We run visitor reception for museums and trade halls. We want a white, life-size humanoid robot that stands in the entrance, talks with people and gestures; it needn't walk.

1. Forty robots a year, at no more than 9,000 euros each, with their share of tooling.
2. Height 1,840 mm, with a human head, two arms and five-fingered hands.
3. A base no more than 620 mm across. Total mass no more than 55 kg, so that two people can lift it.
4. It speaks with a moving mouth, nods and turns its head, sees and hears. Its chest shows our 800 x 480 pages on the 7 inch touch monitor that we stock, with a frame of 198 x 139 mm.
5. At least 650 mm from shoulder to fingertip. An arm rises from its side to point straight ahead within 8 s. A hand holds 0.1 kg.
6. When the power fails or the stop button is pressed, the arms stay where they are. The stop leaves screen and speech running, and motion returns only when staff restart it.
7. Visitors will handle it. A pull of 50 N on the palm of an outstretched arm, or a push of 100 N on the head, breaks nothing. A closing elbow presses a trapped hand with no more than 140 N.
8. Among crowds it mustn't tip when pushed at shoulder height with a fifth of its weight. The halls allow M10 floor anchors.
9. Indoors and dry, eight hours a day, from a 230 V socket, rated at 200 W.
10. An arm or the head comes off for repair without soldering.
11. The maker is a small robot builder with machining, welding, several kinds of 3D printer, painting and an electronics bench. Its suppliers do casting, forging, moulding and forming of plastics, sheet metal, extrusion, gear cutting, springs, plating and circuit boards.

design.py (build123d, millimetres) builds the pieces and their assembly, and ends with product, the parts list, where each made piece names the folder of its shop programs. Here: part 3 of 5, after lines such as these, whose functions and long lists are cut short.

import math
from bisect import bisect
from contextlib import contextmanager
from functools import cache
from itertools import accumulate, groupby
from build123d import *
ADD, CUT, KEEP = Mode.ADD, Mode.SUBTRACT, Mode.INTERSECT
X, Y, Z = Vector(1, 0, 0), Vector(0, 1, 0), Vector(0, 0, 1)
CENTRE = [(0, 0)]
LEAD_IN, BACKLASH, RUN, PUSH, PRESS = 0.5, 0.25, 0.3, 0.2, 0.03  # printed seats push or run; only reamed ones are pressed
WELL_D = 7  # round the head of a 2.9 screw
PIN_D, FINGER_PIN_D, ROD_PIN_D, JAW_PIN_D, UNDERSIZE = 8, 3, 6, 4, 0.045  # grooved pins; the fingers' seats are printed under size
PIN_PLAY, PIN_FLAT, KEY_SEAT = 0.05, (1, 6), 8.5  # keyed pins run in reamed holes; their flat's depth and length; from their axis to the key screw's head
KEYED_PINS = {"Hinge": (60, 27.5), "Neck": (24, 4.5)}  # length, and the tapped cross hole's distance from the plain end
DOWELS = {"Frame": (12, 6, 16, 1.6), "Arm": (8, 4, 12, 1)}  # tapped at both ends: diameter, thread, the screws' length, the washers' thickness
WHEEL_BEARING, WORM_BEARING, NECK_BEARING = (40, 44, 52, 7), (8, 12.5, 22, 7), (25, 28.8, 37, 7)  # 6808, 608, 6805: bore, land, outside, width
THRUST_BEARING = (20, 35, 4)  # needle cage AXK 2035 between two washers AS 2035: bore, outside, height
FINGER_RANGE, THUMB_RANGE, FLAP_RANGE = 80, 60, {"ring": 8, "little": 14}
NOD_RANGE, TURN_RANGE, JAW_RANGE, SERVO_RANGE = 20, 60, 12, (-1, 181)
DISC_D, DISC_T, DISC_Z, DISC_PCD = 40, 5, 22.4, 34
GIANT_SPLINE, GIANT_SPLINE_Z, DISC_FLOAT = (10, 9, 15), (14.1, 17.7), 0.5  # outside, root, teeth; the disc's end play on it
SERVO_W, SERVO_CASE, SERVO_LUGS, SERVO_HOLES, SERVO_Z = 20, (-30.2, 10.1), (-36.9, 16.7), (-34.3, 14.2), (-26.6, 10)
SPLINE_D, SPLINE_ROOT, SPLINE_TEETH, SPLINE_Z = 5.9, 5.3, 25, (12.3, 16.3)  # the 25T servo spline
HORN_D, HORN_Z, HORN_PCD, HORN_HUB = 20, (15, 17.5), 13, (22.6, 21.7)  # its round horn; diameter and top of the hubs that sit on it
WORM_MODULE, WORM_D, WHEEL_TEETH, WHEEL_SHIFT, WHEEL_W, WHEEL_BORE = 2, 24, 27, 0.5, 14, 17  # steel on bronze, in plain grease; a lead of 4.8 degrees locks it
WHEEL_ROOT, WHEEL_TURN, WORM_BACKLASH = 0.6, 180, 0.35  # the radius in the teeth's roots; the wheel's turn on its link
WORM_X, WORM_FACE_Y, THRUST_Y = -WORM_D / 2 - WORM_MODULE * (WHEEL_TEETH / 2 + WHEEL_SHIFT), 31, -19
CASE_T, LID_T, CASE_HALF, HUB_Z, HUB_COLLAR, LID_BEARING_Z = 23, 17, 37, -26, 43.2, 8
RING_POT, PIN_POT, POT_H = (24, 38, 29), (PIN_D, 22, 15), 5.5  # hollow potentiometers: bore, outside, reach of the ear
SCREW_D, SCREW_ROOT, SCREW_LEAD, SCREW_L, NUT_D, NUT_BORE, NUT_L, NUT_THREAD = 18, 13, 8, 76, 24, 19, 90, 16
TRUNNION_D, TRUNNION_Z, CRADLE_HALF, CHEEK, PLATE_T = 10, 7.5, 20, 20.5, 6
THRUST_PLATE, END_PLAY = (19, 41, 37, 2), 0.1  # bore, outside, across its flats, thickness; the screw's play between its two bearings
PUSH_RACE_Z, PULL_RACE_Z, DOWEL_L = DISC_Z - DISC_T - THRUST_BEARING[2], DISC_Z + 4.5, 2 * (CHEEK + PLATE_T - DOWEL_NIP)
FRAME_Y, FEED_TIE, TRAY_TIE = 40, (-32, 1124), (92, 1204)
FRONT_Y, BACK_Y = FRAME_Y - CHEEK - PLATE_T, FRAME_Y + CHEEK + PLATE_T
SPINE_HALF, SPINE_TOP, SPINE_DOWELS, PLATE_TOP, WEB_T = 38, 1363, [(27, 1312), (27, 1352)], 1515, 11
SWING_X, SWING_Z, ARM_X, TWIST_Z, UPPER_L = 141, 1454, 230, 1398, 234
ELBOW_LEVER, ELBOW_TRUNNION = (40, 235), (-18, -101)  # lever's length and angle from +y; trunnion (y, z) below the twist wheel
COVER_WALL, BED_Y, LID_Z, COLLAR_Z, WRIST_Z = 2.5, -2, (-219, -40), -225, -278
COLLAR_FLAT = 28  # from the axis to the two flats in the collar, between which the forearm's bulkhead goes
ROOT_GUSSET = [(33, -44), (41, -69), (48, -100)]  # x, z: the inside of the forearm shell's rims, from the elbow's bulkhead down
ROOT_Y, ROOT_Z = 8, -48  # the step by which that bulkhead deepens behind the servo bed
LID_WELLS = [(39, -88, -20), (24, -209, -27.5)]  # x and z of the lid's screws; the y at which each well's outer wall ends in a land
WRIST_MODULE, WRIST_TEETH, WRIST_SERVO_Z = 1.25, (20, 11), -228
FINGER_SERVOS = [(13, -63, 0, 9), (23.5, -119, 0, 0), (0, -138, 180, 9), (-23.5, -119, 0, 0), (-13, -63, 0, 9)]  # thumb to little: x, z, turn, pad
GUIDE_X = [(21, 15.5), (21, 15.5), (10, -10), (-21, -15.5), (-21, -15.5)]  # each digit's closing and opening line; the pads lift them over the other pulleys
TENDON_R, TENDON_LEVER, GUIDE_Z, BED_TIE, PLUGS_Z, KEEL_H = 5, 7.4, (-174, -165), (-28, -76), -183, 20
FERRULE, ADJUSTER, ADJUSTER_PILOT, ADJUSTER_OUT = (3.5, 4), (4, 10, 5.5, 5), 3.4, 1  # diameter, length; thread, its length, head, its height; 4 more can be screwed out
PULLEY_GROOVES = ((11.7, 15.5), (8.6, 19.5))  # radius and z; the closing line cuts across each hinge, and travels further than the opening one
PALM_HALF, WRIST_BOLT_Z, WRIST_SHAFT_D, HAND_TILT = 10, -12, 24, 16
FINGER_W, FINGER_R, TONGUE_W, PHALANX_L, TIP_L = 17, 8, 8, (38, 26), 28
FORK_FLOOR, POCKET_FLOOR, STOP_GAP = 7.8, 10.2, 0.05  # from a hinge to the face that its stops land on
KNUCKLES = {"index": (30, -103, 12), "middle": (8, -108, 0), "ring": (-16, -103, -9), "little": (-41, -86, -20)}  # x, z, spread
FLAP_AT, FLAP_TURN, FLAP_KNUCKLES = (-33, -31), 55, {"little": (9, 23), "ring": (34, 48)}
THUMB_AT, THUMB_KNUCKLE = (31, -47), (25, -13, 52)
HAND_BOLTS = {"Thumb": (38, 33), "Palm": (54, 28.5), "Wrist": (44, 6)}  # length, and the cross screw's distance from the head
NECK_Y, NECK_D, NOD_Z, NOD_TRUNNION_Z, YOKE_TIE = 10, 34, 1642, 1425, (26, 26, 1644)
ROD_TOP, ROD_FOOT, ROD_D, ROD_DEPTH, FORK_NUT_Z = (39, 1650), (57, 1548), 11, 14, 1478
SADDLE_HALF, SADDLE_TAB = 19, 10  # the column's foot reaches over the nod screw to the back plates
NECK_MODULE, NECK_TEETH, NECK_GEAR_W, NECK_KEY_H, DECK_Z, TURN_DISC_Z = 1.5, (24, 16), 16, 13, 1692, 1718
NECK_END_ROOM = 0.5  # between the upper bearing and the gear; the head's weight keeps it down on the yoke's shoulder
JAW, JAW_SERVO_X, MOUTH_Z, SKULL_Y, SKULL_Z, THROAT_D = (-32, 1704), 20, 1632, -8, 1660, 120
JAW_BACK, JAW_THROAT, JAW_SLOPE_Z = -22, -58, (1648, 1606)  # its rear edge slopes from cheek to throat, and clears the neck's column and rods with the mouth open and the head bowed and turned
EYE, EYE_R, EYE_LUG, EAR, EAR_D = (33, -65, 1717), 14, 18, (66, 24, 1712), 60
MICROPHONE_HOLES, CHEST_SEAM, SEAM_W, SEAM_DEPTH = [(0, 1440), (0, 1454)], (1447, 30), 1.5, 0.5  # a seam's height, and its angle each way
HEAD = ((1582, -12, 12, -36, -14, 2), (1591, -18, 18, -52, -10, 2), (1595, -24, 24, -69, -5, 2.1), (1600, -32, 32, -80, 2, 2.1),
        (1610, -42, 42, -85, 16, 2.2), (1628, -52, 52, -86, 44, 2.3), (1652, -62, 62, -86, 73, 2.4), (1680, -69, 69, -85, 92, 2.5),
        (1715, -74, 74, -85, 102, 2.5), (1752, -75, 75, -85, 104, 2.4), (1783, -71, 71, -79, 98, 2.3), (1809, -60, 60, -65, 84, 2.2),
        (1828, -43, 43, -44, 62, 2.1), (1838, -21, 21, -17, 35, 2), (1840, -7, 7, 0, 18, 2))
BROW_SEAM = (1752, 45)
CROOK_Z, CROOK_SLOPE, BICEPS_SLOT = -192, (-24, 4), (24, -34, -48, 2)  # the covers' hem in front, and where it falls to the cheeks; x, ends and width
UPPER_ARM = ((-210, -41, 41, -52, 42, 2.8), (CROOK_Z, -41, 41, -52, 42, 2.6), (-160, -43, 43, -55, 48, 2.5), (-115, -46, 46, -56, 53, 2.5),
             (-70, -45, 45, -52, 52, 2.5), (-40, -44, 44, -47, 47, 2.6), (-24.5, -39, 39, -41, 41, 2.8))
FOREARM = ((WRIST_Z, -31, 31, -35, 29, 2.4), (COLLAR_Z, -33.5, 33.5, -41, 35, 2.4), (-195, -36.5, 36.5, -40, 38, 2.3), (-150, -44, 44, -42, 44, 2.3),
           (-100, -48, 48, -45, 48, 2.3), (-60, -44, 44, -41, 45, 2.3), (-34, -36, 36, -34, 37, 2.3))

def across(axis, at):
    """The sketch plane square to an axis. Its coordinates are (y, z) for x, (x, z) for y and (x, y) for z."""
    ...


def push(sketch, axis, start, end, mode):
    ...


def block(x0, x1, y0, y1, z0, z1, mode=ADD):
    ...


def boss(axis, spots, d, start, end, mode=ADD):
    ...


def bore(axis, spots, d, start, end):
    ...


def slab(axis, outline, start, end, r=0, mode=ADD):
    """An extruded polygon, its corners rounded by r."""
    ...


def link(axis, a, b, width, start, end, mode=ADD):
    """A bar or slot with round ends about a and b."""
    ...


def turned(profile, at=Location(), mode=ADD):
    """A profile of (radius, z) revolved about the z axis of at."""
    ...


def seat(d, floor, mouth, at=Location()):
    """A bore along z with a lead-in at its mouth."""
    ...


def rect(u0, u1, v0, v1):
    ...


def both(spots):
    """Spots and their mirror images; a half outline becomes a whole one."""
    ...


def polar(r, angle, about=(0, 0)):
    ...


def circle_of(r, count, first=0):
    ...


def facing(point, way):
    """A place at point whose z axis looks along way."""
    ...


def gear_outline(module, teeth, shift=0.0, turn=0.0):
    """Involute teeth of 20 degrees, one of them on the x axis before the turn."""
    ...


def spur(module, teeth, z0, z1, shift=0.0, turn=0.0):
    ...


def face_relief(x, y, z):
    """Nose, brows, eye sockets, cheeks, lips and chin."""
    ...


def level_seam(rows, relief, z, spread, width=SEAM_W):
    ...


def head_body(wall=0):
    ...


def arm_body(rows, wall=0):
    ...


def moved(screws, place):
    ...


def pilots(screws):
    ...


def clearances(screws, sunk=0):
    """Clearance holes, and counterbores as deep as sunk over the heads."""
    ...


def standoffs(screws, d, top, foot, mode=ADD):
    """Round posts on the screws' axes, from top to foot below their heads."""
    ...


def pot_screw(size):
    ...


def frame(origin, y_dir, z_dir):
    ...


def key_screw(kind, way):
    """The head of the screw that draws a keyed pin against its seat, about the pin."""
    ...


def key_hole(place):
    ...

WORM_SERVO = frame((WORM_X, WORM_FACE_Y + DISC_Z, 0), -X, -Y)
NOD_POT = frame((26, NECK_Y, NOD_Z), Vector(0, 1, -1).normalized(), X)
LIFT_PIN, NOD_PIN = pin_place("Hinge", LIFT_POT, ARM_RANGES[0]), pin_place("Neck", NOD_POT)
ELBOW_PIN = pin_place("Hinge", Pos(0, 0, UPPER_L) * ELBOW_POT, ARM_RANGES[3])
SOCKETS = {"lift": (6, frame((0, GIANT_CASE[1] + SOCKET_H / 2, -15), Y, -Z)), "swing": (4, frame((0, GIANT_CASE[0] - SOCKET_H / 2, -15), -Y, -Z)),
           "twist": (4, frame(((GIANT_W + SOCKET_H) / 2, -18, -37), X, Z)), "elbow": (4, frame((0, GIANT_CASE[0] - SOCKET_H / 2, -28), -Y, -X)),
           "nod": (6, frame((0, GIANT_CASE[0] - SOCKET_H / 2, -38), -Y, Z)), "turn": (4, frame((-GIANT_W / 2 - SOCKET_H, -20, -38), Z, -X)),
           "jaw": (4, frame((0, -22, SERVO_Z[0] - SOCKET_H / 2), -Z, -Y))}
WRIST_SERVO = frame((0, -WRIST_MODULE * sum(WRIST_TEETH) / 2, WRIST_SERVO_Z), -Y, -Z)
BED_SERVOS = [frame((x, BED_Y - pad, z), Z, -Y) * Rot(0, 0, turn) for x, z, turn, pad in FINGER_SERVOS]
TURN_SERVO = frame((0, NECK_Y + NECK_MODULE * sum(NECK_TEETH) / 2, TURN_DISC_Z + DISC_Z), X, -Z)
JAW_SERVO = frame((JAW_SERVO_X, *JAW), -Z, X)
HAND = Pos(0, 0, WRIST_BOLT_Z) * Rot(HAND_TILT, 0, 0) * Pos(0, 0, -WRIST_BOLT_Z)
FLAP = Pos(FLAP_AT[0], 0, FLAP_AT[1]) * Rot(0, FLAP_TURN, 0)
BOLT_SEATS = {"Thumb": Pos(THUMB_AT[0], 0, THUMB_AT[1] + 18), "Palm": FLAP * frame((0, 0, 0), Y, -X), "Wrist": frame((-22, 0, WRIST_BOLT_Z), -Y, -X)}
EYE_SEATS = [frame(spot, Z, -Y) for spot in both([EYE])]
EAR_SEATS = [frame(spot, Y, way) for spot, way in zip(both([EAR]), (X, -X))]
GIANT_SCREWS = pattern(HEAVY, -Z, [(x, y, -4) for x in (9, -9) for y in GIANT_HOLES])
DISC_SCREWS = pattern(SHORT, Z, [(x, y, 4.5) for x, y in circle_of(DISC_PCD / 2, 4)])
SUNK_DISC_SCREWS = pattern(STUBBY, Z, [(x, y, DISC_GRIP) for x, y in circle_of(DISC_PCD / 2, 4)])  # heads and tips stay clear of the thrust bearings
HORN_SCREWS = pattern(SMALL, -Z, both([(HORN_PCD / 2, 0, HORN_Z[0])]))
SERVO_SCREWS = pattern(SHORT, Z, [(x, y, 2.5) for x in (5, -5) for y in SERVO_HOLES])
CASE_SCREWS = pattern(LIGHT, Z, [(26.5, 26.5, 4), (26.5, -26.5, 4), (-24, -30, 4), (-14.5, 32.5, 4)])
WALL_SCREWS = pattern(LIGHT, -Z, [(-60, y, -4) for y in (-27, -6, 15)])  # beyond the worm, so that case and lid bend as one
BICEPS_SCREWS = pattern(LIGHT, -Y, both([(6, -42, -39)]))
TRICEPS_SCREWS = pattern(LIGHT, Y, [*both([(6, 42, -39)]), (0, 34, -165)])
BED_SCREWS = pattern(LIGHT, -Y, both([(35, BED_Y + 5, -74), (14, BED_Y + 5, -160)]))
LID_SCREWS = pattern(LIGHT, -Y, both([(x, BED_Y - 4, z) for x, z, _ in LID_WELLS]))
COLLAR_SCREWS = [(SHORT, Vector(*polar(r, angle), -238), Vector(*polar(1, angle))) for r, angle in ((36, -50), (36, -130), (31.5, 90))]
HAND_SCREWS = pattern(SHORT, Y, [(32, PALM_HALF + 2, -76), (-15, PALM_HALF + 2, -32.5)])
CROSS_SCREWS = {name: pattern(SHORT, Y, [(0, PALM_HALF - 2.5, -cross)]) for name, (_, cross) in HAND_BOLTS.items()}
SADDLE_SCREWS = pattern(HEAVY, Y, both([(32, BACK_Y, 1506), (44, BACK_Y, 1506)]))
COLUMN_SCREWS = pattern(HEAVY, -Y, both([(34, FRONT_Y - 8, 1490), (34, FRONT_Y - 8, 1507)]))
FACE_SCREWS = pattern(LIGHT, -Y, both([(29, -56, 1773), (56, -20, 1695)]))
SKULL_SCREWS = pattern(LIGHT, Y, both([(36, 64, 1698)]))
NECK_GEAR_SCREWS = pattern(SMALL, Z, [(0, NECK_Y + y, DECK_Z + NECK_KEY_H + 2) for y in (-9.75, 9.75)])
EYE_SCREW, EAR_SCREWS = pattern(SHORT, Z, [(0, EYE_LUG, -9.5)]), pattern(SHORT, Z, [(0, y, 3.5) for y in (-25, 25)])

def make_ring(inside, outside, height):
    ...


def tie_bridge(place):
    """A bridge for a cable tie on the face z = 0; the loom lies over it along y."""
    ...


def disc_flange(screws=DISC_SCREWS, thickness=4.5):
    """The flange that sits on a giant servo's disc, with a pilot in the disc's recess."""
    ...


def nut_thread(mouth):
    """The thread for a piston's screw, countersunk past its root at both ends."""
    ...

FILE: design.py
def arm_cover(screws, side):
    """The panel before (-1) or behind (1) the seam that sweeps forward toward the elbow. Cheeks reach down beside the elbow."""
    with BuildPart(mode=Mode.PRIVATE) as room:
        add(arm_body(UPPER_ARM, COVER_WALL))
        standoffs(screws, 11, -25, 4, CUT)
    add(arm_body(UPPER_ARM))
    add(room.part, mode=CUT)
    with BuildSketch(across("x", -60)) as panel:
        with BuildLine():
            seam = ThreePointArc(*[(y + side * 0.4, z) for y, z in ((-22, -20), (-20, -110), (-38, -196))])
            Polyline(seam @ 1, (-38, -UPPER_L), (side * 80, -UPPER_L), (side * 80, -20), seam @ 0)
        make_face()
    push(panel, "x", -60, 60, KEEP)
    slab("x", [(-80, CROOK_Z), (CROOK_SLOPE[0], CROOK_Z), (CROOK_SLOPE[1], UPPER_ARM[0][0] - 2), (CROOK_SLOPE[1], -UPPER_L), (-80, -UPPER_L)], -60, 60, r=5, mode=CUT)
    clearances(screws, 25)


def make_biceps_cover():
    with BuildPart() as cover:
        arm_cover(BICEPS_SCREWS, -1)
        bore("y", both([(6, CROOK_Z + 6)]), 3, -60, -40)
        for x, top, foot, width in both([BICEPS_SLOT]):
            link("y", (x, top), (x, foot), width, -60, -25, CUT)
    return cover.part


def make_triceps_cover():
    with BuildPart() as cover:
        arm_cover(TRICEPS_SCREWS, 1)
    return cover.part


# ---------------------------------------------------------------- Forearm, about the elbow

def forearm_room():
    """The inside of shell and lid, less the posts that screws go through."""
    with BuildPart() as room:
        add(arm_body(FOREARM, COVER_WALL))
        block(-60, 60, -60, 60, *LID_Z, KEEP)
        standoffs(LID_SCREWS, 10, -50, 60, CUT)
        standoffs(BED_SCREWS, 8, 4, 60, CUT)
    return room.part


def piston_notch():
    slab("y", rect(-13.5, 13.5, -50, 0), -60, -31, r=5, mode=CUT)


def make_forearm_shell():
    """A deep bulkhead and a gusset down each rim take the open shell's bending to the knuckle."""
    eye = polar(*ELBOW_LEVER)
    with BuildPart() as room:
        add(forearm_room())
        slab("y", both([*ROOT_GUSSET, (60, COLLAR_Z)]), -60, 60, mode=KEEP)
        block(-60, 60, ROOT_Y, 60, ROOT_Z, LID_Z[1], CUT)
    with BuildPart() as shell:
        add(arm_body(FOREARM))
        block(-60, 60, -60, 60, WRIST_Z - 1, COLLAR_Z, CUT)
        block(-60, 60, -60, BED_Y, *LID_Z, CUT)
        add(room.part, mode=CUT)
        piston_notch()
        # elbow knuckle and the piston's fork
        slab("x", [(-11, 0), (11, 0), (20, -36), (-24, -36), (-24, -26)], -CRADLE_HALF, CRADLE_HALF)
        boss("x", CENTRE, 24, -CRADLE_HALF - 0.2, CRADLE_HALF + 0.2)
        boss("x", [eye], 17, -15, 15)
        slab("x", [(-40, -12), (-16, -12), (-10, -24), (-10, -44), (-40, -44)], -6.3, 6.3, mode=CUT)
        slab("x", [(-40, 14), (-8.5, 14), (-8.5, -16), (-20, -24), (-40, -24)], -13, 13, mode=CUT)
        seat(PIN_D, -21, CRADLE_HALF + 0.2, facing((0, 0, 0), X))
        key_hole(ELBOW_PIN * key_screw("Hinge", -X))
        bore("x", [eye], PIN_D + RUN, -21, 21)
        for side in (1, -1):
            bore("x", [eye], PIN_D + 1, side * 15, side * 50)
            link("z", (side * 27, 2), (side * 25, 12), 10, ROOT_Z - 1, -30, CUT)  # way for the loom
        # wrist bulkhead: the servo's seat, the tendons' ways and the collar's lugs
        slab("z", both([(9, -36.5), (COLLAR_FLAT - RUN, -12), (COLLAR_FLAT - RUN, 10), (12, 28)]), WRIST_SERVO_Z, COLLAR_Z)
        for _, point, way in COLLAR_SCREWS:
            with Locations(frame(point - way * 7 - Z * 5, Z, way)):
                Box(10, COLLAR_Z - point.Z + 5, 7, align=(Align.CENTER, Align.MIN, Align.CENTER))
        y = WRIST_SERVO.position.Y
        block(-SERVO_W / 2 - 0.3, SERVO_W / 2 + 0.3, y - SERVO_CASE[1] - 0.3, y - SERVO_CASE[0] + 0.3, WRIST_SERVO_Z, LID_Z[0], CUT)
        for x in (-15, 15):
            link("z", (x, -10), (x, 6), 5, WRIST_SERVO_Z, LID_Z[0], CUT)
        pilots(BED_SCREWS + LID_SCREWS + COLLAR_SCREWS + moved(SERVO_SCREWS, WRIST_SERVO))
    return shell.part


def make_forearm_lid():
    with BuildPart() as lid:
        add(arm_body(FOREARM))
        block(-60, 60, -60, BED_Y, LID_Z[0] + 0.3, LID_Z[1] - 0.3, KEEP)
        add(forearm_room(), mode=CUT)
        piston_notch()
        block(-15.5, 15.5, -60, BED_Y, -42, LID_Z[1], CUT)
        bore("y", both([(24, LID_Z[1] - 8)]), 3, -60, -20)
        clearances(LID_SCREWS, 45)
        for x, z, lip in both(LID_WELLS):
            link("x", (-60, z), (lip - WELL_D / 2, z), WELL_D, x, 2 * x, CUT)
    return lid.part

def guide_holes():
    """Each lies level with its groove; the middle finger's two lie between theirs, so that one bed serves both arms."""
    between = sum(level for _, level in PULLEY_GROOVES) / 2
    return [(x, BED_Y - pad - (level if u else between)) for spots, (u, *_, pad) in zip(GUIDE_X, FINGER_SERVOS) for x, (_, level) in zip(spots, PULLEY_GROOVES)]


def make_servo_bed():
    """The wall at its lower end guides the lines and bears their housings' push; a keel takes that back to the servos."""
    with BuildPart() as bed:
        slab("y", both([(26, -45), (39.5, -69), (39.5, -80), (32.5, -83), (32.5, -95), (36, -102), (36, -150), (26, GUIDE_Z[0])]), BED_Y, BED_Y + 9, r=2)
        slab("z", both([(24, BED_Y), (26, -16), (25, -28), (17.5, -34)]), *GUIDE_Z)
        slab("y", both([(13.1, -95), (13.1, -153), (9, -157), (9, GUIDE_Z[0])]), BED_Y + 9, BED_Y + KEEL_H)
        bore("z", guide_holes(), ADJUSTER_PILOT, *GUIDE_Z)  # the adjusters form their own threads, and the nylon's grip keeps them set
        for place, (*_, pad) in zip(BED_SERVOS, FINGER_SERVOS):
            if pad:
                with Locations(place * Pos(0, sum(SERVO_LUGS) / 2, -pad / 2)):
                    Box(SERVO_W - 2, SERVO_LUGS[1] - SERVO_LUGS[0] + 3, pad)
            with Locations(place * Pos(0, sum(SERVO_CASE) / 2, 0)):
                Box(SERVO_W + 0.8, SERVO_CASE[1] - SERVO_CASE[0] + 0.6, 2 * (KEEL_H + pad), mode=CUT)
            pilots(moved(SERVO_SCREWS, place))
        for x, z in both([BED_TIE]):
            tie_bridge(frame((x, BED_Y, z), Z, -Y))
        clearances(BED_SCREWS, 6)
    return bed.part


def horn_seat(place=Location()):
    """The recess that centres a piece on a standard servo's horn, the way to the shaft's screw, and the pilots of the two screws that drive it."""
    r, top = (HORN_D + PUSH) / 2, HORN_HUB[1]
    turned([(0, SPLINE_Z[0] - 1), (r, SPLINE_Z[0] - 1), (r, HORN_Z[1]), (3.2, HORN_Z[1]), (3.2, top), (0, top)], place, CUT)
    standoffs(moved(HORN_SCREWS, place), 1.7, 0, top - HORN_Z[0], CUT)


def make_pulley():
    (big, low), (small, high) = PULLEY_GROOVES
    z0, z1, rim = low - 2.2, HORN_HUB[1], big + 1.1
    groove = lambda r, z, under, over: [(under, z - 1.2), (r - 0.4, z - 0.5), (r - 0.4, z + 0.5), (over, z + 1.2)]
    with BuildPart() as pulley:
        turned([(0, z0), (rim, z0), *groove(big, low, rim, rim), *groove(small, high, rim, small + 1.2), (small + 1.2, z1), (0, z1)])
        bore("z", [(0, big + 0.3)], 2, z0, low)  # the lines are knotted behind this notch and this hole
        bore("z", [(0, small - 0.8)], 2, high - 0.4, z1)
        horn_seat()
    return pulley.part


def make_wrist_pinion():
    with BuildPart() as pinion:
        spur(WRIST_MODULE, WRIST_TEETH[1], HORN_HUB[1], 33.3, 0.3, 90)
        boss("z", CENTRE, HORN_HUB[0], HORN_Z[0] + 0.5, HORN_HUB[1])
        bore("z", CENTRE, 6.4, HORN_HUB[1], 33.3)
        horn_seat()
    return pinion.part


def make_wrist_gear():
    r = WRIST_SHAFT_D / 2
    with BuildPart() as gear:  # about the wrist
        spur(WRIST_MODULE, WRIST_TEETH[0], 16.5, 28, -0.3)
        turned([(0, -20), (r - LEAD_IN, -20), (r, -19.5), (r, 14.5), (r + 2.5, 14.5), (r + 2.5, 16.5), (0, 16.5)])
        turned([(0, -20), (8.5, -20), (8.5, 0), (7, 16), (7, 26.5), (8.2, 28), (0, 28)], mode=CUT)
        bore("x", [(0, WRIST_BOLT_Z)], PIN_D + RUN, -r, r)
    return gear.part


def make_wrist_collar():
    with BuildPart() as room:
        add(arm_body(FOREARM, COVER_WALL))
        block(-COLLAR_FLAT, COLLAR_FLAT, -60, 60, WRIST_Z + 14, 0, KEEP)
        for _, point, way in COLLAR_SCREWS:
            with Locations(frame(point + way * 1.5, Z, way)):
                Box(16, 60, 10, mode=CUT)
    with BuildPart() as collar:
        add(arm_body(FOREARM))
        block(-60, 60, -60, 60, COLLAR_Z, 0, CUT)
        add(room.part, mode=CUT)
        seat(WRIST_SHAFT_D + RUN, WRIST_Z, WRIST_Z + 14)
        turned(rect(17, 25, WRIST_Z + 3, WRIST_Z + 14), mode=CUT)
        clearances(COLLAR_SCREWS, 6)
    return collar.part


# ---------------------------------------------------------------- Hand, about the wrist

def knuckle(x, z, spread):
    return Pos(x, 0, z) * Rot(0, -spread, 0)


def finger_bar(z0, z1):
    slab("z", rect(-FINGER_W / 2, FINGER_W / 2, -FINGER_R, FINGER_R), z0, z1, r=6)


@cache
def finger_stub(length):
    """The end of a finger's segment, or a stub on the palm: a grooved tongue about the next hinge, which lies at the origin."""
    with BuildPart() as stub:
        finger_bar(5, length)
        bore("x", CENTRE, 2 * FINGER_R + 1, -FINGER_W, FINGER_W)
        block(-FINGER_W, FINGER_W, -FINGER_W, 0, 0, FINGER_R + 0.6, CUT)
        link("x", (0, 0), (0, 4), 14, -TONGUE_W / 2, TONGUE_W / 2)
        block(-TONGUE_W / 2, TONGUE_W / 2, -7, 0, 0, FINGER_R + 0.6)  # the wall over the closing line's channel
        heel = STOP_GAP - FORK_FLOOR  # the opening line draws the next segment straight against this
        slab("x", [(0, 0), (0, -6.5), (3, heel), (5.5, heel), (6.8, 0)], -TONGUE_W / 2, TONGUE_W / 2)
        turned(rect(TENDON_R - 0.4, 8, -1.4, 1.4), facing((0, 0, 0), X), CUT)
        block(-1.4, 1.4, 0, FINGER_R, heel, -TENDON_R, CUT)
        for side in (1, -1):  # the groove ends square, at the channels' mouths
            block(-1.4, 1.4, side * TENDON_R, side * FINGER_R, 0, 5, CUT)
        bore("x", CENTRE, FINGER_PIN_D - UNDERSIZE, -FINGER_W, FINGER_W)
    return stub.part


def finger_fork(depth):
    """A segment's root about its hinge: two cheeks that run on the pin."""
    finger_bar(-depth, FINGER_R)
    link("x", (0, 0), (0, -depth), 2 * FINGER_R + 0.2, -FINGER_W, FINGER_W, KEEP)
    block(-(TONGUE_W + 0.5) / 2, (TONGUE_W + 0.5) / 2, -FINGER_W, FINGER_W, -FORK_FLOOR, FINGER_W, CUT)
    bore("x", CENTRE, FINGER_PIN_D + 0.2, -FINGER_W, FINGER_W)


def tendon_ways(a, b, d=2.4):
    """Channels for the closing and the opening line, from a to b (x, z)."""
    for y in (-TENDON_R, TENDON_R):
        start, end = Vector(a[0], y, a[1]), Vector(b[0], y, b[1])
        add(Solid.make_cylinder(d / 2, (end - start).length, Plane(start, z_dir=end - start)), mode=CUT)


def finger_seam(z):
    """The line round a segment, behind its fork."""
    with BuildSketch(across("z", z)) as ring:
        Rectangle(FINGER_W + 2, 2 * FINGER_R + 2)
        RectangleRounded(FINGER_W - 2 * SEAM_DEPTH, 2 * (FINGER_R - SEAM_DEPTH), 6 - SEAM_DEPTH, mode=CUT)
    extrude(ring.sketch, 0.6, mode=CUT)


def make_phalanx(length):
    with BuildPart() as phalanx:
        finger_fork(12)
        add(Pos(0, 0, -length) * finger_stub(length - 12))
        tendon_ways((0, 0), (0, -length + 3))
        finger_seam(-12)
    return phalanx.part


def make_fingertip():
    with BuildPart() as tip:
        finger_fork(12)
        for z, w, h, y in ((-12, FINGER_W, 2 * FINGER_R, 0), (-18, 16.4, 15, -0.3), (-23, 14.4, 12.4, -0.6), (-26.5, 10.4, 8.4, -0.8), (-TIP_L, 5, 4, -0.8)):
            with BuildSketch(Plane.XY.offset(z)):
                with Locations((0, y)):
                    RectangleRounded(w, h, min(6, 0.46 * h))
        loft(ruled=True)
        tendon_ways((0, 0), (0, -14))
        finger_seam(-11.5)
        bore("y", [(0, -14)], 4, -FINGER_W, FINGER_W)  # both lines are knotted in this hole
    return tip.part


def behind(digit, distance):
    """The point (x, z) that far behind a finger's knuckle."""
    point = (knuckle(*KNUCKLES[digit]) * Pos(0, 0, distance)).position
    return point.X, point.Z


def on_flap_axis(along, out=0):
    point = (FLAP * Pos(along, 0, -out)).position
    return point.X, point.Z


def flap_barrel(d, u0, u1, mode=ADD):
    turned(rect(0, d / 2, u0, u1), FLAP * Rot(0, 90, 0), mode)


def stop_lugs(travel):
    """Two lugs on a folding part's barrel, as (y, toward the palm): one lands on the pocket's floor when it is flat, the other after travel."""
    floor = POCKET_FLOOR - STOP_GAP
    lug = [Vector(8, 4), Vector(6, floor), Vector(3, floor), Vector(0.5, 9)]
    return [(0, 0), *[(p.X, p.Y) for p in [*lug, *[Vector(-q.X, q.Y).rotate(Axis.Z, travel) for q in lug[::-1]]]]]


def line_groove(place, mouth):
    """An open groove through a folding part's barrel and lugs, about its bolt z, with the digit toward +x. The opening line wraps the groove's floor;
    the closing line cuts across the hinge from the mouth of its channel."""
    with BuildPart(mode=Mode.PRIVATE) as groove:
        slab("z", [(-13, -13), (mouth, -13), (mouth, -3.8), (0, -3.8), (0, 3.8), (4, 3.8), (4, 13), (-13, 13)], -2, 2)
        bore("z", CENTRE, 2 * TENDON_R, -2, 2)
    add(groove.part.moved(place), mode=CUT)


def palm_slab(outline, r):
    with BuildPart(mode=Mode.PRIVATE) as plate:
        slab("y", outline, -PALM_HALF, PALM_HALF, r=r)
        fillet([e for f in plate.faces().filter_by(Axis.Y) for e in f.edges()], r - 0.5)
    add(plate.part)


PALM_CREASES, PALM_DIMPLES = [((-6, -34), (-1, -50)), ((4, -34), (10, -56)), ((-8, -29.5), (8, -29.5))], [(15, -36), (2, -89)]
HOUSING_WAYS = {"thumb": [(3.6, 5, -34)], "index": [(2, 1, -26), (12, 1, -50)], "middle": [(0, 1, -27), (10, 1, -52), (11, 2, -68)],
                "ring": [(-1, 3, -26), (7.5, 3, -46)], "little": [(-3.6, 4, -25)]}  # x, y each way, z
PALM_POCKET = [(-9, -28.5), (12, -28.5), (17, -36), (17, -64), (26, -72), (29.5, -85), (4.5, -88), (4.5, -76), (8, -67), (-9, -42)]


def ferrule_seats(digit):
    """The shoulders in the palm on which a digit's closing and opening housings end; z looks back along them."""
    if digit == "thumb":
        floor = frame((THUMB_AT[0] - POCKET_FLOOR - 2.5, 0, THUMB_AT[1]), Y, -X)
    elif digit in FLAP_KNUCKLES:
        floor = FLAP * Pos(sum(FLAP_KNUCKLES[digit]) / 2, 0, POCKET_FLOOR + 2.5)
    else:
        floor = knuckle(*KNUCKLES[digit]) * Pos(0, 0, 14 if digit == "index" else 17)
    return [floor * Pos(0, y, 0) for y in (-TENDON_R, TENDON_R)]


@cache
def make_palm():
    x, z = THUMB_AT
    with BuildPart() as palm:
        palm_slab([(-20, -18), (20, -18), (33, -29), (33, -62), (41, -70), (39, -90), (18, -97), (-2, -97), on_flap_axis(55), on_flap_axis(0)], 4)
        with BuildSketch(Plane(HAND.inverse())):
            RectangleRounded(44, 31, 10)
        extrude(amount=-23)
        flap_barrel(2 * PALM_HALF - 0.6, 0, 56)
        boss("z", [(x, 0)], 2 * PALM_HALF - 0.6, z - 20, z + 18)
        for digit in ("index", "middle"):
            add(knuckle(*KNUCKLES[digit]) * finger_stub(20))
            tendon_ways(behind(digit, 3), behind(digit, 30))
        slab("y", PALM_POCKET, -7, 16, r=2, mode=CUT)
        for a, b in PALM_CREASES:
            link("y", a, b, SEAM_W, -PALM_HALF - 1, SEAM_DEPTH - PALM_HALF, CUT)
        bore("y", PALM_DIMPLES, 3, -PALM_HALF - 1, 1.5 - PALM_HALF)
        slab("z", rect(-7.5, 7.5, -6.9, 6.9), -32, -17, r=3, mode=CUT)
        seat(WRIST_SHAFT_D + RUN, -20, 0, HAND.inverse())
        bore("x", [(0, WRIST_BOLT_Z)], PIN_D + PUSH, -23, 23)
        for digit in ("thumb", "ring"):
            with Locations(ferrule_seats(digit)[0] * Pos(0, TENDON_R, FERRULE[1] / 2 - 0.5)):
                Box(FERRULE[0] + 3.5, 2 * PALM_HALF - 2, FERRULE[1])
        for digit in ("thumb", *KNUCKLES):
            for place in ferrule_seats(digit):
                turned(rect(0, (FERRULE[0] + PUSH) / 2, 0, 2 * FERRULE[1]), place, CUT)
        # pockets and bolts of the folding parts
        for u0, u1 in FLAP_KNUCKLES.values():
            slab("y", [on_flap_axis(u, v) for u, v in rect(u0 - RUN, u1 + RUN, -POCKET_FLOOR, 12)], -12, 12, mode=CUT)
            tendon_ways(on_flap_axis((u0 + u1) / 2, -8), on_flap_axis((u0 + u1) / 2, -24))
        flap_barrel(PIN_D + PUSH, -1, 55, CUT)
        flap_barrel(13, -12, 0, CUT)
        block(x - POCKET_FLOOR, x + 14, -12, 12, z - 9 - RUN, z + 9 + RUN, CUT)
        tendon_ways((x - 8, z), (x - 18, z))
        bore("z", [(x, 0)], PIN_D + PUSH, z - 23, z + 19)
        bore("z", [(x, 0)], 13, z + 18, z + 30)
        cross = [screw for name, place in BOLT_SEATS.items() for screw in moved(CROSS_SCREWS[name], place)]
        standoffs(cross, 6.5, -10, 0, CUT)
        pilots(HAND_SCREWS + cross)
    return palm.part


@cache
def make_hand_cover():
    with BuildPart() as cover:
        slab("y", [(-27, -28), (18, -28), (19, -62), (37, -71), (35, -88), (2, -92), (2, -65)], PALM_HALF, PALM_HALF + 5, r=4)
        fillet(cover.faces().sort_by(Axis.Y)[-1].edges(), 3.5)
        clearances(HAND_SCREWS, 5)
    return cover.part


@cache
def make_flap(digit):
    """The part of the palm that folds in with the ring or the little finger."""
    u0, u1 = FLAP_KNUCKLES[digit]
    ends = [(knuckle(*KNUCKLES[digit]) * Pos(x, 0, 11)).position for x in (9.5, -9.5)]
    with BuildPart() as stops:
        slab("x", stop_lugs(FLAP_RANGE[digit]), u0, u1)
    with BuildPart() as flap:
        palm_slab([on_flap_axis(u0 - (7 if digit == "little" else 2), 6), on_flap_axis(u1 + 4, 6), *[(p.X, p.Z) for p in ends]], 3)
        flap_barrel(2 * PALM_HALF + 0.6, -10, 70, CUT)
        flap_barrel(19, u0, u1)
        add(stops.part.moved(FLAP))
        slab("y", [on_flap_axis(u, v) for u, v in rect(u0 + 0.5, u1 - 0.5, 0, 13)], -8, 8)
        add(knuckle(*KNUCKLES[digit]) * finger_stub(16))
        flap_barrel(PIN_D + RUN, -10, 70, CUT)
        tendon_ways(behind(digit, 3), behind(digit, 13))
        tendon_ways(behind(digit, 11), on_flap_axis((u0 + u1) / 2, 8), 3.8)
        tendon_ways(on_flap_axis((u0 + u1) / 2, 10), on_flap_axis((u0 + u1) / 2, 3.9), 3.4)
        line_groove(FLAP * Pos((u0 + u1) / 2, 0, 0) * Rot(0, 90, 0), 4)
    return flap.part


@cache
def make_thumb_base():
    root = (knuckle(*THUMB_KNUCKLE) * Pos(0, 0, 21)).position
    with BuildPart() as thumb:  # about its bolt
        add(knuckle(*THUMB_KNUCKLE) * finger_stub(26))
        for side in (1, -1):
            block(-12, 10.5, -12, 12, side * 9, side * 30, CUT)
        boss("z", CENTRE, 19, -9, 9)
        slab("z", [(-w, y) for y, w in stop_lugs(THUMB_RANGE)], -9, 9)
        bore("z", CENTRE, PIN_D + RUN, -9, 9)
        tendon_ways((3.9, 0), (root.X + 1, 0), 3.8)
        line_groove(Location(), 11)
        tendon_ways((root.X, root.Z), THUMB_KNUCKLE[:2])
    return thumb.part


def make_hand_bolt(name):
    (length, cross), r = HAND_BOLTS[name], PIN_D / 2
    with BuildPart() as bolt:
        turned([(0, -length), (r - 0.8, -length), (r, 1.5 - length), (r, 0), (6, 0), (6, 2), (5, 3), (0, 3)])
        bore("y", [(0, -cross)], 2.3, -PIN_D, PIN_D)
        block(-0.6, 0.6, -PIN_D, PIN_D, 1.6, 3, CUT)  # the slot lies in line with the cross hole
    return bolt.part


# ---------------------------------------------------------------- Neck and head

def make_neck_column():
    """Its foot is a saddle on all four shoulder plates, which take a push on the head edgewise."""
    r, back = NECK_D / 2, BACK_Y - PLATE_T
    with BuildPart() as column:
        turned([(0, 1516), (r + 3, 1516), (r + 3, 1528), (r, 1532), (r, 1630), (12, 1640), (0, 1640)], Pos(0, NECK_Y, 0))
        bore("z", [polar(r + 1.2, 15 + 30 * k, (0, NECK_Y)) for k in range(12)], 5, 1540, 1626)
        boss("x", [(NECK_Y, NOD_Z)], 25, -r - 0.2, r + 0.2)
        for side in (1, -1):
            slab("y", [(side * x, z) for x, z in ((13, 1530), (13, 1500), (26, 1483), (42, 1483), (42, 1514), (20, 1530))], FRONT_Y - 8, FRONT_Y)
        slab("x", [(NECK_Y, 1519), (BACK_Y, 1519), (BACK_Y, 1530), (NECK_Y + r, 1539), (NECK_Y, 1539)], -SADDLE_HALF, SADDLE_HALF)
        slab("y", both([(SADDLE_HALF, 1530), (50, 1520), (50, PLATE_TOP)]), back - SADDLE_TAB, BACK_Y)
        for side in (1, -1):
            block(side * 24, side * 50, back - SADDLE_TAB, back, 1499, PLATE_TOP)
        bore("z", [(0, NECK_Y)], 15, 1516, 1660)
        slab("x", [(NECK_Y - 6, NOD_Z), (NECK_Y + 6, NOD_Z), (NECK_Y + 12, NOD_Z + 14), (NECK_Y - 12, NOD_Z + 14)], -5, 5, mode=CUT)
        key = NOD_PIN * key_screw("Neck", X)
        for way, place in ((X, key), (-X, Pos(-2 * key.position.X, 0, 0) * key)):
            seat(PIN_D, 0, r + 0.2, facing((0, NECK_Y, NOD_Z), way))
            key_hole(place)
        clearances(COLUMN_SCREWS)
        pilots(SADDLE_SCREWS)
    return column.part


def make_neck_fork():
    """The two neck rods on the nod piston's nut, about their pins."""
    mouth = FORK_NUT_Z - ROD_TOP[1]
    with BuildPart() as fork:  # the rods move together: the head nods and turns
        boss("z", CENTRE, NUT_D + 8, mouth, mouth + NUT_THREAD)
        slab("y", both([(19, mouth), (28, mouth + NUT_THREAD)]), -ROD_DEPTH / 2, ROD_DEPTH / 2)
        for side in (1, -1):
            top, foot = Vector(side * ROD_TOP[0], 0, 0), Vector(side * ROD_FOOT[0], 0, ROD_FOOT[1] - ROD_TOP[1])
            link("y", (side * 17.5, mouth + 8), (foot.X, foot.Z), 13, -ROD_DEPTH / 2, ROD_DEPTH / 2)
            with BuildSketch(Plane(foot, x_dir=Y, z_dir=top - foot)):
                RectangleRounded(ROD_DEPTH - 0.4, ROD_D - 0.4, 3.5)
            extrude(amount=(top - foot).length)
            boss("x", CENTRE, ROD_DEPTH + 1, top.X - ROD_D / 2, top.X + ROD_D / 2)
            bore("x", CENTRE, 10, top.X + side * ROD_D / 2, side * 60)
        bore("x", CENTRE, ROD_PIN_D + RUN, -60, 60)
        nut_thread(mouth)
    return fork.part


def neck_key(play, mode):
    """The two flats by which the yoke holds the neck gear."""
    with BuildSketch(Plane.XY.offset(DECK_Z)) as key:
        with Locations((0, NECK_Y)):
            Circle(12 + play)
            Rectangle(21 + 2 * play, 30, mode=KEEP)
    extrude(key.sketch, NECK_KEY_H, mode=mode)


def make_neck_yoke():
    r = (NECK_BEARING[0] - PUSH) / 2
    with BuildPart() as yoke:
        for side in (1, -1):
            slab("x", [(-6, 1661), (-6, 1644), (2, 1632), (18, 1632), (47, 1644), (47, 1657), (30, 1661)], side * 17.5, side * 26, r=4)
            boss("x", [(FRAME_Y, ROD_TOP[1])], ROD_DEPTH + 1, side * 17.5, side * (ROD_TOP[0] - ROD_D / 2 - RUN))
        block(-20, 20, -4, 26, 1656.5, 1661)
        turned([(0, 1660), (14.2, 1660), (14.2, 1663), (r, 1663), (r, DECK_Z - LEAD_IN), (r - 0.3, DECK_Z), (0, DECK_Z)], Pos(0, NECK_Y, 0))
        neck_key(0, ADD)
        tie_bridge(frame(YOKE_TIE, Z, X))
        bore("z", [(0, NECK_Y)], 15, 1650, 1710)
        for way in (X, -X):
            seat(PIN_D, 0, 26, facing((0, NECK_Y, NOD_Z), way))
        bore("x", [(FRAME_Y, ROD_TOP[1])], ROD_PIN_D - PRESS, -40, 40)
        pilots(moved(pot_screw(PIN_POT), NOD_POT) + NECK_GEAR_SCREWS)
    return yoke.part


def make_neck_spacer():
    return make_ring(NECK_BEARING[0] + RUN, 29, 15)


def make_neck_gear():
    top = DECK_Z + 1 + NECK_GEAR_W
    with BuildPart() as gear:  # screwed to the yoke, it also keeps the head on
        extrude(Pos(0, NECK_Y, DECK_Z + 1) * gear_outline(NECK_MODULE, NECK_TEETH[0]), NECK_GEAR_W, dir=Z)
        boss("z", [(0, NECK_Y)], 28.4, DECK_Z + NECK_END_ROOM, DECK_Z + 1)
        neck_key(PUSH / 2, CUT)
        bore("z", [(0, NECK_Y)], 15, DECK_Z, top)
        bore("z", [(0, NECK_Y)], 25.5, top - 2, top)
        clearances(NECK_GEAR_SCREWS)
    return gear.part


def make_neck_pinion():
    with BuildPart() as pinion:
        disc_flange()
        bore("z", CENTRE, 6, -2, 0)  # room for the head of the disc's screw
        spur(NECK_MODULE, NECK_TEETH[1], 4.5, TURN_DISC_Z - DECK_Z - 1, turn=180 / NECK_TEETH[1])
    return pinion.part


def make_head_frame():
    deck, seat_z, r = DECK_Z - 6, TURN_SERVO.position.Z, (NECK_BEARING[2] + PUSH) / 2
    with BuildPart() as part:
        slab("z", both([(28, -52), (28, -16), (61, -16), (61, -4), (52, 20), (52, 52), (42, 60)]), deck, DECK_Z, r=2)
        boss("z", [(0, NECK_Y)], 45, 1663, deck)
        # posts of the turn servo
        slab("y", [(21.5, DECK_Z), (30, DECK_Z), (30, seat_z), (15.4, seat_z), (15.4, seat_z - 14.4), (21.5, seat_z - 16)], 25, 55)
        slab("y", [(-51, DECK_Z), (-41, DECK_Z), (-51.4, seat_z - 15), (-51.4, seat_z), (-60.5, seat_z), (-60.5, seat_z - 17)], 25, 55)
        # wall of the jaw servo, the jaw's second pivot, and the carrier of eyes and brow
        block(JAW_SERVO_X - 8, JAW_SERVO_X, -50, -17, deck, 1751)
        block(-27, -17, -50, -25, deck, 1712)
        slab("y", both([(28, deck), (28, 1704), (44, 1706), (44, 1727), (35, 1740), (35, 1779)]), -52, -46)
        standoffs(FACE_SCREWS[::3], 8, 4, 14)
        slab("y", rect(-22, 22, 1753, 1768), -52, -46, r=5, mode=CUT)
        with Locations(JAW_SERVO * Pos(0, sum(SERVO_CASE) / 2, 0)):
            Box(SERVO_W + 0.6, SERVO_CASE[1] - SERVO_CASE[0] + 0.6, 20, mode=CUT)
        block(JAW_SERVO_X, 30, -43, -21, deck, DECK_Z, CUT)
        for side in (1, -1):
            block(side * 51, side * 61, -16, -5, deck, 1700)
            block(side * 31, side * 41, 48, 60, deck, 1703)
        turned([(0, 1663), (r + LEAD_IN, 1663), (r, 1663.5), (r, 1670), (16.5, 1670), (16.5, 1685), (r, 1685), (r, DECK_Z - LEAD_IN), (r + LEAD_IN, DECK_Z),
                (0, DECK_Z)],
               Pos(0, NECK_Y, 0), CUT)
        bore("x", [JAW], JAW_PIN_D - PRESS, -27, -17)
        bore("y", both([(EYE[0], EYE[2])]), 14.2, -52, -46)
        pilots(moved(GIANT_SCREWS, TURN_SERVO) + moved(SERVO_SCREWS, JAW_SERVO) + FACE_SCREWS + SKULL_SCREWS)
        for place in EYE_SEATS:
            pilots(moved(EYE_SCREW, place))
    return part.part


@cache
def head_shell():
    """Face, jaw and skull before they are parted, with the posts for their screws."""
    with BuildPart() as room:
        add(head_body(COVER_WALL))
        standoffs(FACE_SCREWS + SKULL_SCREWS, 10, -60, 4, CUT)
        for side in (1, -1):
            bore("x", [EAR[1:]], EAR_D + 3, side * (EAR[0] - 3), side * 90)
    with BuildPart() as shell:
        add(head_body())
        add(room.part, mode=CUT)
        bore("z", [(0, NECK_Y)], THROAT_D, 1550, 1675)
    return shell.part


def mouth_line(gap, mode):
    """All below the line of the lips, which rises toward the ears."""
    slab("x", [(-120, MOUTH_Z + gap), (-90, MOUTH_Z + gap), (-54, MOUTH_Z + 15 + gap / 2), (0, SKULL_Z + 2 * gap), (0, 1550), (-120, 1550)], -90, 90, mode=mode)


def make_face_mask():
    with BuildPart() as face:
        add(head_shell())
        block(-90, 90, SKULL_Y - 0.2, 120, 1550, 1850, CUT)
        mouth_line(0.9, CUT)
        for x, y, z in both([EYE]):
            with BuildSketch(across("y", -100)) as lids:
                with BuildLine():
                    ThreePointArc((x - 15, z - 1), (x, z + 7), (x + 15, z - 1))
                    ThreePointArc((x + 15, z - 1), (x, z - 6), (x - 15, z - 1))
                make_face()
            push(lids, "y", -100, -60, CUT)
            with Locations(Pos(x, y, z) * Rot(0, 0, 90)):
                Sphere(EYE_R + 0.5, mode=CUT)
        for x in (-7, 7):
            add(Solid.make_cylinder(2.8, 14, Plane((x, -103, 1659), z_dir=(0, 0.55, 1))), mode=CUT)  # nostrils
        bore("y", both([(21, 1664), (55, 1667), (61, 1746)]), 4, -100, -30)
        level_seam(HEAD, face_relief, *BROW_SEAM, 0.8)
        clearances(FACE_SCREWS, 60)
    return face.part


def make_skull():
    with BuildPart() as skull:
        add(head_shell())
        block(-90, 90, -120, SKULL_Y + 0.2, 1550, 1850, CUT)
        block(-90, 90, -120, 120, 1550, SKULL_Z, CUT)
        for side in (1, -1):
            bore("x", [EAR[1:]], EAR_D + 0.4, side * EAR[0], side * 90)
        bore("x", [EAR[1:]], 30, -90, 90)
        for place in EAR_SEATS:
            standoffs(moved(EAR_SCREWS, place), 8, 3.5, 9.7)
            pilots(moved(EAR_SCREWS, place))
        clearances(SKULL_SCREWS, 60)
    return skull.part


def make_jaw():
    x0, x1 = JAW_SERVO_X + SPLINE_Z[0], JAW_SERVO_X + SPLINE_Z[1] + 2
    with BuildPart() as arms:
        for side in (1, -1):
            boss("x", [JAW], 15, side * x0, side * x1)
            link("x", JAW, (-55, 1668), 10, side * x0, side * x1)
            slab("x", [(-60, 1668), (-50, 1668), (-48, 1612), (-80, 1612), (-80, 1632), (-60, 1632)], side * x0, side * x1)
        boss("x", [JAW], HORN_HUB[0], JAW_SERVO_X + HORN_Z[0] + 0.5, JAW_SERVO_X + HORN_HUB[1])
        link("x", JAW, (-46, 1682), 12, x0 + 1, JAW_SERVO_X + HORN_HUB[1])
        add(head_body(1), mode=KEEP)
    with BuildPart() as jaw:
        add(head_shell())
        mouth_line(-0.9, KEEP)
        add(arms.part)
        edge = [(JAW_BACK, SKULL_Z), (JAW_BACK, JAW_SLOPE_Z[0]), (JAW_THROAT, JAW_SLOPE_Z[1]), (JAW_THROAT, 1550)]
        slab("x", [*edge, (NECK_Y, 1550), (NECK_Y, SKULL_Z)], -90, 90, mode=CUT)
        horn_seat(JAW_SERVO)
        bore("x", [JAW], JAW_PIN_D + RUN, -x1, -x0)
    return jaw.part


def make_eye():
    with BuildPart() as eye:  # looks along z
        Sphere(EYE_R)
        block(-20, 20, -20, 20, -20, -8, CUT)
        boss("z", CENTRE, 20, -13, -8)
        boss("z", CENTRE, 14, -18, -13)
        link("z", (0, 0), (0, EYE_LUG), 8, -13, -9.5)
        clearances(EYE_SCREW)
        bore("z", CENTRE, 11 + PUSH, -13, EYE_R)
        bore("z", CENTRE, 8, -18, -13)
    return eye.part


def make_ear():
    r = EAR_D / 2
    with BuildPart() as ear:
        turned([(20.1, 0), (r, 0), (r, 9), (r - 4, 14), (r - 9, 14), (r - 11, 12), (0, 13), (0, 10.5), (17, 10), (17, 8), (20.1, 8)])
        bore("z", [(0, 0), *circle_of(6.5, 6), *circle_of(13, 12)], 3.5, 8, 15)
        clearances(EAR_SCREWS, 12)
    return ear.part


# ---------------------------------------------------------------- Putting it together

PLACES, BODIES, ORDER = {}, {"frame": []}, [[]]
JOINS, JOINTS, LOOPS, COUPLES, DRIVES, TOOLS, TENDONS, HARNESSES = ([] for _ in range(8))


class Link:
    """A frame on one body. It is stated for the left side; side -1 mirrors it to the right."""

    def __init__(self, name, place=Location(), side=1):
        self.name, self.place, self.side = name, place, side
        self.hand = "Left" if side > 0 else "Right"

    def at(self, place):
        return Link(self.name, self.place * place, self.side)

    def point(self, *p):
        v = (self.place * Pos(*p)).position
        return [self.side * v.X, v.Y, v.Z]

    def way(self, d):
        v = (self.place * Pos(d.normalized())).position - self.place.position
        return [self.side * v.X, v.Y, v.Z]

    def copy(self, piece, place=Location()):
        plane = Plane(self.place * place)
        flip = lambda v: Vector(self.side * v.X, v.Y, v.Z)
        PLACES.setdefault(piece, []).append(frame(flip(plane.origin), flip(plane.y_dir), flip(plane.z_dir)))
        BODIES.setdefault(self.name, []).append(name := f"{piece}-{len(PLACES[piece])}")
        return name

    def put(self, names, way=None, travel=40):
        ORDER[-1].append({"put": list(names), **({"from": self.way(way), "travel": travel} if way is not None else {})})

    def fit(self, piece, place=Location(), way=None, travel=40):
        self.put([name := self.copy(piece, place)], way, travel)
        return name

    def screw(self, screws):
        for way, alike in groupby(screws, key=lambda s: s[2]):
            self.put([self.copy(f"Tapping screw {d}x{length}", facing(p, way)) for (d, length), p, _ in alike], way, max(20, screws[0][0][1] + 2))

    def press(self, piece, point, way, into, travel):
        """Presses a grooved pin in from the side that way points to."""
        holder = Link(next(name for name, held in BODIES.items() if into in held), self.place, self.side)
        JOINS.append([name := holder.fit(piece, facing(point, way), way, travel), into, "press"])
        return name

    def hinge(self, name, place, axis, angle=0, span=None, **more):
        """The next link, which turns about axis at place and stands at angle."""
        pivot = self.at(place)
        JOINTS.append({"name": name, "type": "hinge", "on": self.name, "moves": name, "at": pivot.point(0, 0, 0), "axis": pivot.way(axis * self.side),
                       **({"range": [round(end - angle, 1) for end in span]} if span else {}), **more})
        return Link(name, pivot.place * Location((0, 0, 0), tuple(axis), angle), self.side)


@contextmanager
def aside(name, link, way, travel):
    """What is fitted inside is built on the bench, and then comes in from way as one."""
    ORDER.append([])
    yield
    steps = ORDER.pop()
    ORDER[-1].append({"group": name, "steps": steps})
    link.put(["@" + name], way, travel)


def last(piece):
    return f"{piece}-{len(PLACES[piece])}"


def copies(piece, shape):
    return [place * shape for place in PLACES[piece]]

def drive(joint, servo, rated, peak, speed):
    DRIVES.append({"joint": joint.name, "by": servo, "rated": rated, "peak": peak, "speed": speed})


def own_stops(rotor, angle):
    """A servo that keeps its stops, and stands at angle in its half turn."""
    next(joint for joint in JOINTS if joint["name"] == rotor.name)["range"] = [round(end - angle, 1) for end in SERVO_RANGE]


def bearing(number, fixed, turning, place, way, travel=30):
    rings = [turning.copy(f"Bearing {number} inner", turning.place.inverse() * fixed.place * place), fixed.copy(f"Bearing {number} outer", place)]
    fixed.put(rings, way, travel)
    return rings


def potentiometer(kind, size, case, rotor):
    """Its rotor slides onto a flat, which drives it and leaves the shaft free endwise."""
    case.put([case.copy(f"{kind} potentiometer"), rotor.copy(f"{kind} potentiometer rotor")], Z, 15)
    case.screw(pot_screw(size))


def keyed_pin(kind, pin, way):
    """Returns the place of the rotor on its flat."""
    length = KEYED_PINS[kind][0]
    pin.fit(f"{kind} pin", way=Z, travel=length + 10)
    pin.fit("Key screw", key_screw(kind, way), way, 20)
    return pin.at(Pos(0, 0, length - PIN_FLAT[1]))


def dowels(middle, kind, spots, block, way):
    """Dowels along z are bonded into a block with epoxy, while a plate keeps them at its pitch."""
    JOINS.extend([middle.fit(f"{kind} dowel", Pos(*spot), way, DOWEL_L + 5), block, "glue"] for spot in spots)


def dowel_screws(middle, kind, spots, way):
    for piece, z in (("washer", CHEEK + PLATE_T), ("screw", CHEEK + PLATE_T + DOWELS[kind][3])):
        middle.put([middle.copy(f"{kind} {piece}", facing(Vector(*spot) + way * z, way)) for spot in spots], way, 20)


def servo_socket(mount, case, axis):
    """On the bench a servo's wires are soldered to a socket, which is glued to its case."""
    ways, mouth = SOCKETS[axis]
    JOINS.append([mount.at(mouth).fit(f"Servo socket {ways}", way=Y, travel=10), case, "glue"])


def thrust_bearing(lower, upper, z):
    lower.put([lower.copy("Thrust bearing lower", Pos(0, 0, z)), upper.copy("Thrust bearing upper", facing((0, 0, z + THRUST_BEARING[2]), -Z))], Z, SCREW_L)


def giant_servo(mount, name, piece, turn=0, screws=DISC_SCREWS):
    """A giant servo with a worm, screw or pinion on its disc. Screws have thrust bearings, worms so far only a ball bearing; the discs of both float on the spline."""
    rotor = mount.hinge(name + " servo", Location(), Z, turn)
    mount.put(servo := [mount.copy("Giant servo"), rotor.copy("Giant servo shaft")])
    if piece == "Piston screw":
        mount.fit("Thrust plate", Pos(0, 0, PUSH_RACE_Z - THRUST_PLATE[3]), Z, 10)
        thrust_bearing(mount, rotor, PUSH_RACE_Z)
    if piece == "Neck pinion":
        rotor.fit("Disc shim", Pos(0, 0, GIANT_SPLINE_Z[1]), Z, 10)
    rotor.fit("Giant servo disc", way=Z, travel=10)
    if piece == "Neck pinion":
        rotor.fit("Pan screw", Pos(0, 0, DISC_Z - 3), Z, 10)
    rotor.fit(piece, Pos(0, 0, DISC_Z), Z, 10)
    rotor.at(Pos(0, 0, DISC_Z)).screw(screws)
    return servo, rotor


def standard_servo(mount, rotor):
    mount.put(servo := [mount.copy("Standard servo"), rotor.copy("Standard servo shaft")], Z, 45)
    mount.screw(SERVO_SCREWS)
    return servo


def horn(rotor):
    rotor.fit("Servo horn", way=-Z, travel=10)
    rotor.screw(HORN_SCREWS)


def on_spline(rotor, piece):
    with aside(rotor.name + " with horn", rotor, Z, 20):
        rotor.fit(piece)
        horn(rotor)
    rotor.fit("Pan screw", Pos(0, 0, HORN_Z[1]), Z, 25)


def worm_box(box, name, case, lid, pot, angle, span):
    out, ratio = box.hinge(name, Location(), Z, angle, span), -box.side * WHEEL_TEETH
    box.fit(case)
    with aside(name + " gears", box, Z, 50):
        hub = out.fit("Wheel hub", Rot(0, 0, WHEEL_TURN))
        JOINS.append([wheel := out.fit("Worm wheel", Rot(0, 0, WHEEL_TURN), Z), hub, "glue"])  # epoxy fills the play in its bore and between its claws
        for z, way in ((-21, -Z), (LID_BEARING_Z, Z)):
            JOINS.append([bearing(6808, box, out, Pos(0, 0, z), way)[0], hub, "glue"])  # epoxy fills the printed hub's play
        with aside(name + " worm", box, -X, 30):
            servo, rotor = giant_servo(box.at(WORM_SERVO), name, "Worm", ratio * (angle + WHEEL_TURN - 90) % 360, SUNK_DISC_SCREWS)
            bearing(608, box, rotor, facing((WORM_X, THRUST_Y, 0), -Y), -Y)  # it takes the thrust both ways; the servo's disc floats on its spline
            journal = rotor.at(Pos(0, 0, DISC_Z + WORM_FACE_Y - THRUST_Y + WORM_BEARING[3]))
            journal.fit("Thrust washer", way=Z, travel=10)
            journal.fit("Thrust screw", Pos(0, 0, 1), Z, 20)  # with threadlocker
    box.screw(moved(GIANT_SCREWS, WORM_SERVO))
    box.fit(lid, way=Z)
    box.screw(CASE_SCREWS + WALL_SCREWS)
    servo_socket(box.at(WORM_SERVO), servo[0], name.split()[-1])
    potentiometer("Wheel", RING_POT, box.at(pot), out.at(Pos(0, 0, LID_T) * Rot(0, 0, WHEEL_TURN)))
    JOINS.append([last("Wheel potentiometer rotor"), hub, "glue"])  # cyanoacrylate gel fills the printed tail's play; debonder frees it
    COUPLES.append({"follows": rotor.name, "drive": name, "ratio": ratio, "between": [last("Worm"), wheel]})
    drive(out, servo, 8, 20, 15)  # a third of the servo's work reaches the wheel
    return out


def piston(base, name, trunnion, eye_at, angle, span, side_way, nut_piece):
    """A servo in a rocking cradle turns a screw; the nut reaches from it to eye_at(the joint's angle). The servo's short end looks along side_way."""
    along, length = (eye_at(angle) - trunnion).normalized(), (eye_at(angle) - trunnion).length
    beside = (side_way - along * side_way.dot(along)).normalized()
    reaches = [eye_at(a) - trunnion for a in range(span[0], span[1] + 1)]
    rocks = [-math.degrees(math.asin(reach.normalized().dot(beside))) for reach in reaches]
    turns = [360 * (reach.length - length) / SCREW_LEAD for reach in reaches]
    cradle = base.hinge(name + " cradle", frame(trunnion, beside, along), X, 0, (min(rocks) - 1, max(rocks) + 1))
    mount, turn = cradle.at(Pos(0, 0, -TRUNNION_Z)), -base.side * 360 * (length + TRUNNION_Z - DISC_Z) / SCREW_LEAD
    servo, rotor = giant_servo(mount, name, "Piston screw", turn, SUNK_DISC_SCREWS)
    thrust_bearing(rotor, mount, PULL_RACE_Z)
    for way, screws in ((X, GIANT_SCREWS[:2]), (-X, GIANT_SCREWS[2:])):
        cradle.fit("Cradle cheek" if way.X == base.side else "Cradle counter cheek", way=way, travel=30)
        mount.screw(screws)
    servo_socket(mount, servo[0], name.split()[-1])
    nut = rotor.hinge(name + " nut", Pos(0, 0, length + TRUNNION_Z) * Rot(0, 0, -turn), Z * base.side, 0, (min(turns) - 30, max(turns) + 45),
                      type="screw", pitch=SCREW_LEAD)
    nut.fit(nut_piece, way=Z, travel=SCREW_L)
    ORDER[-1][-1].update(lead=SCREW_LEAD, at=nut.point(0, 0, 0))
    return servo, nut, mount


def tie_mount(face):
    """It relieves the leads of the giant servo that it is stuck on."""
    JOINS.append([face.fit("Tie mount", way=Z, travel=10), on(face, "Giant servo"), "glue"])


def close_loop(nut, lever, half):
    """The nut is pinned to the lever, and bears on both sides of it."""
    LOOPS.extend({"between": [nut.name, lever.name], "at": nut.point(x, 0, 0), "axis": nut.way(X)} for x in (-half, half))
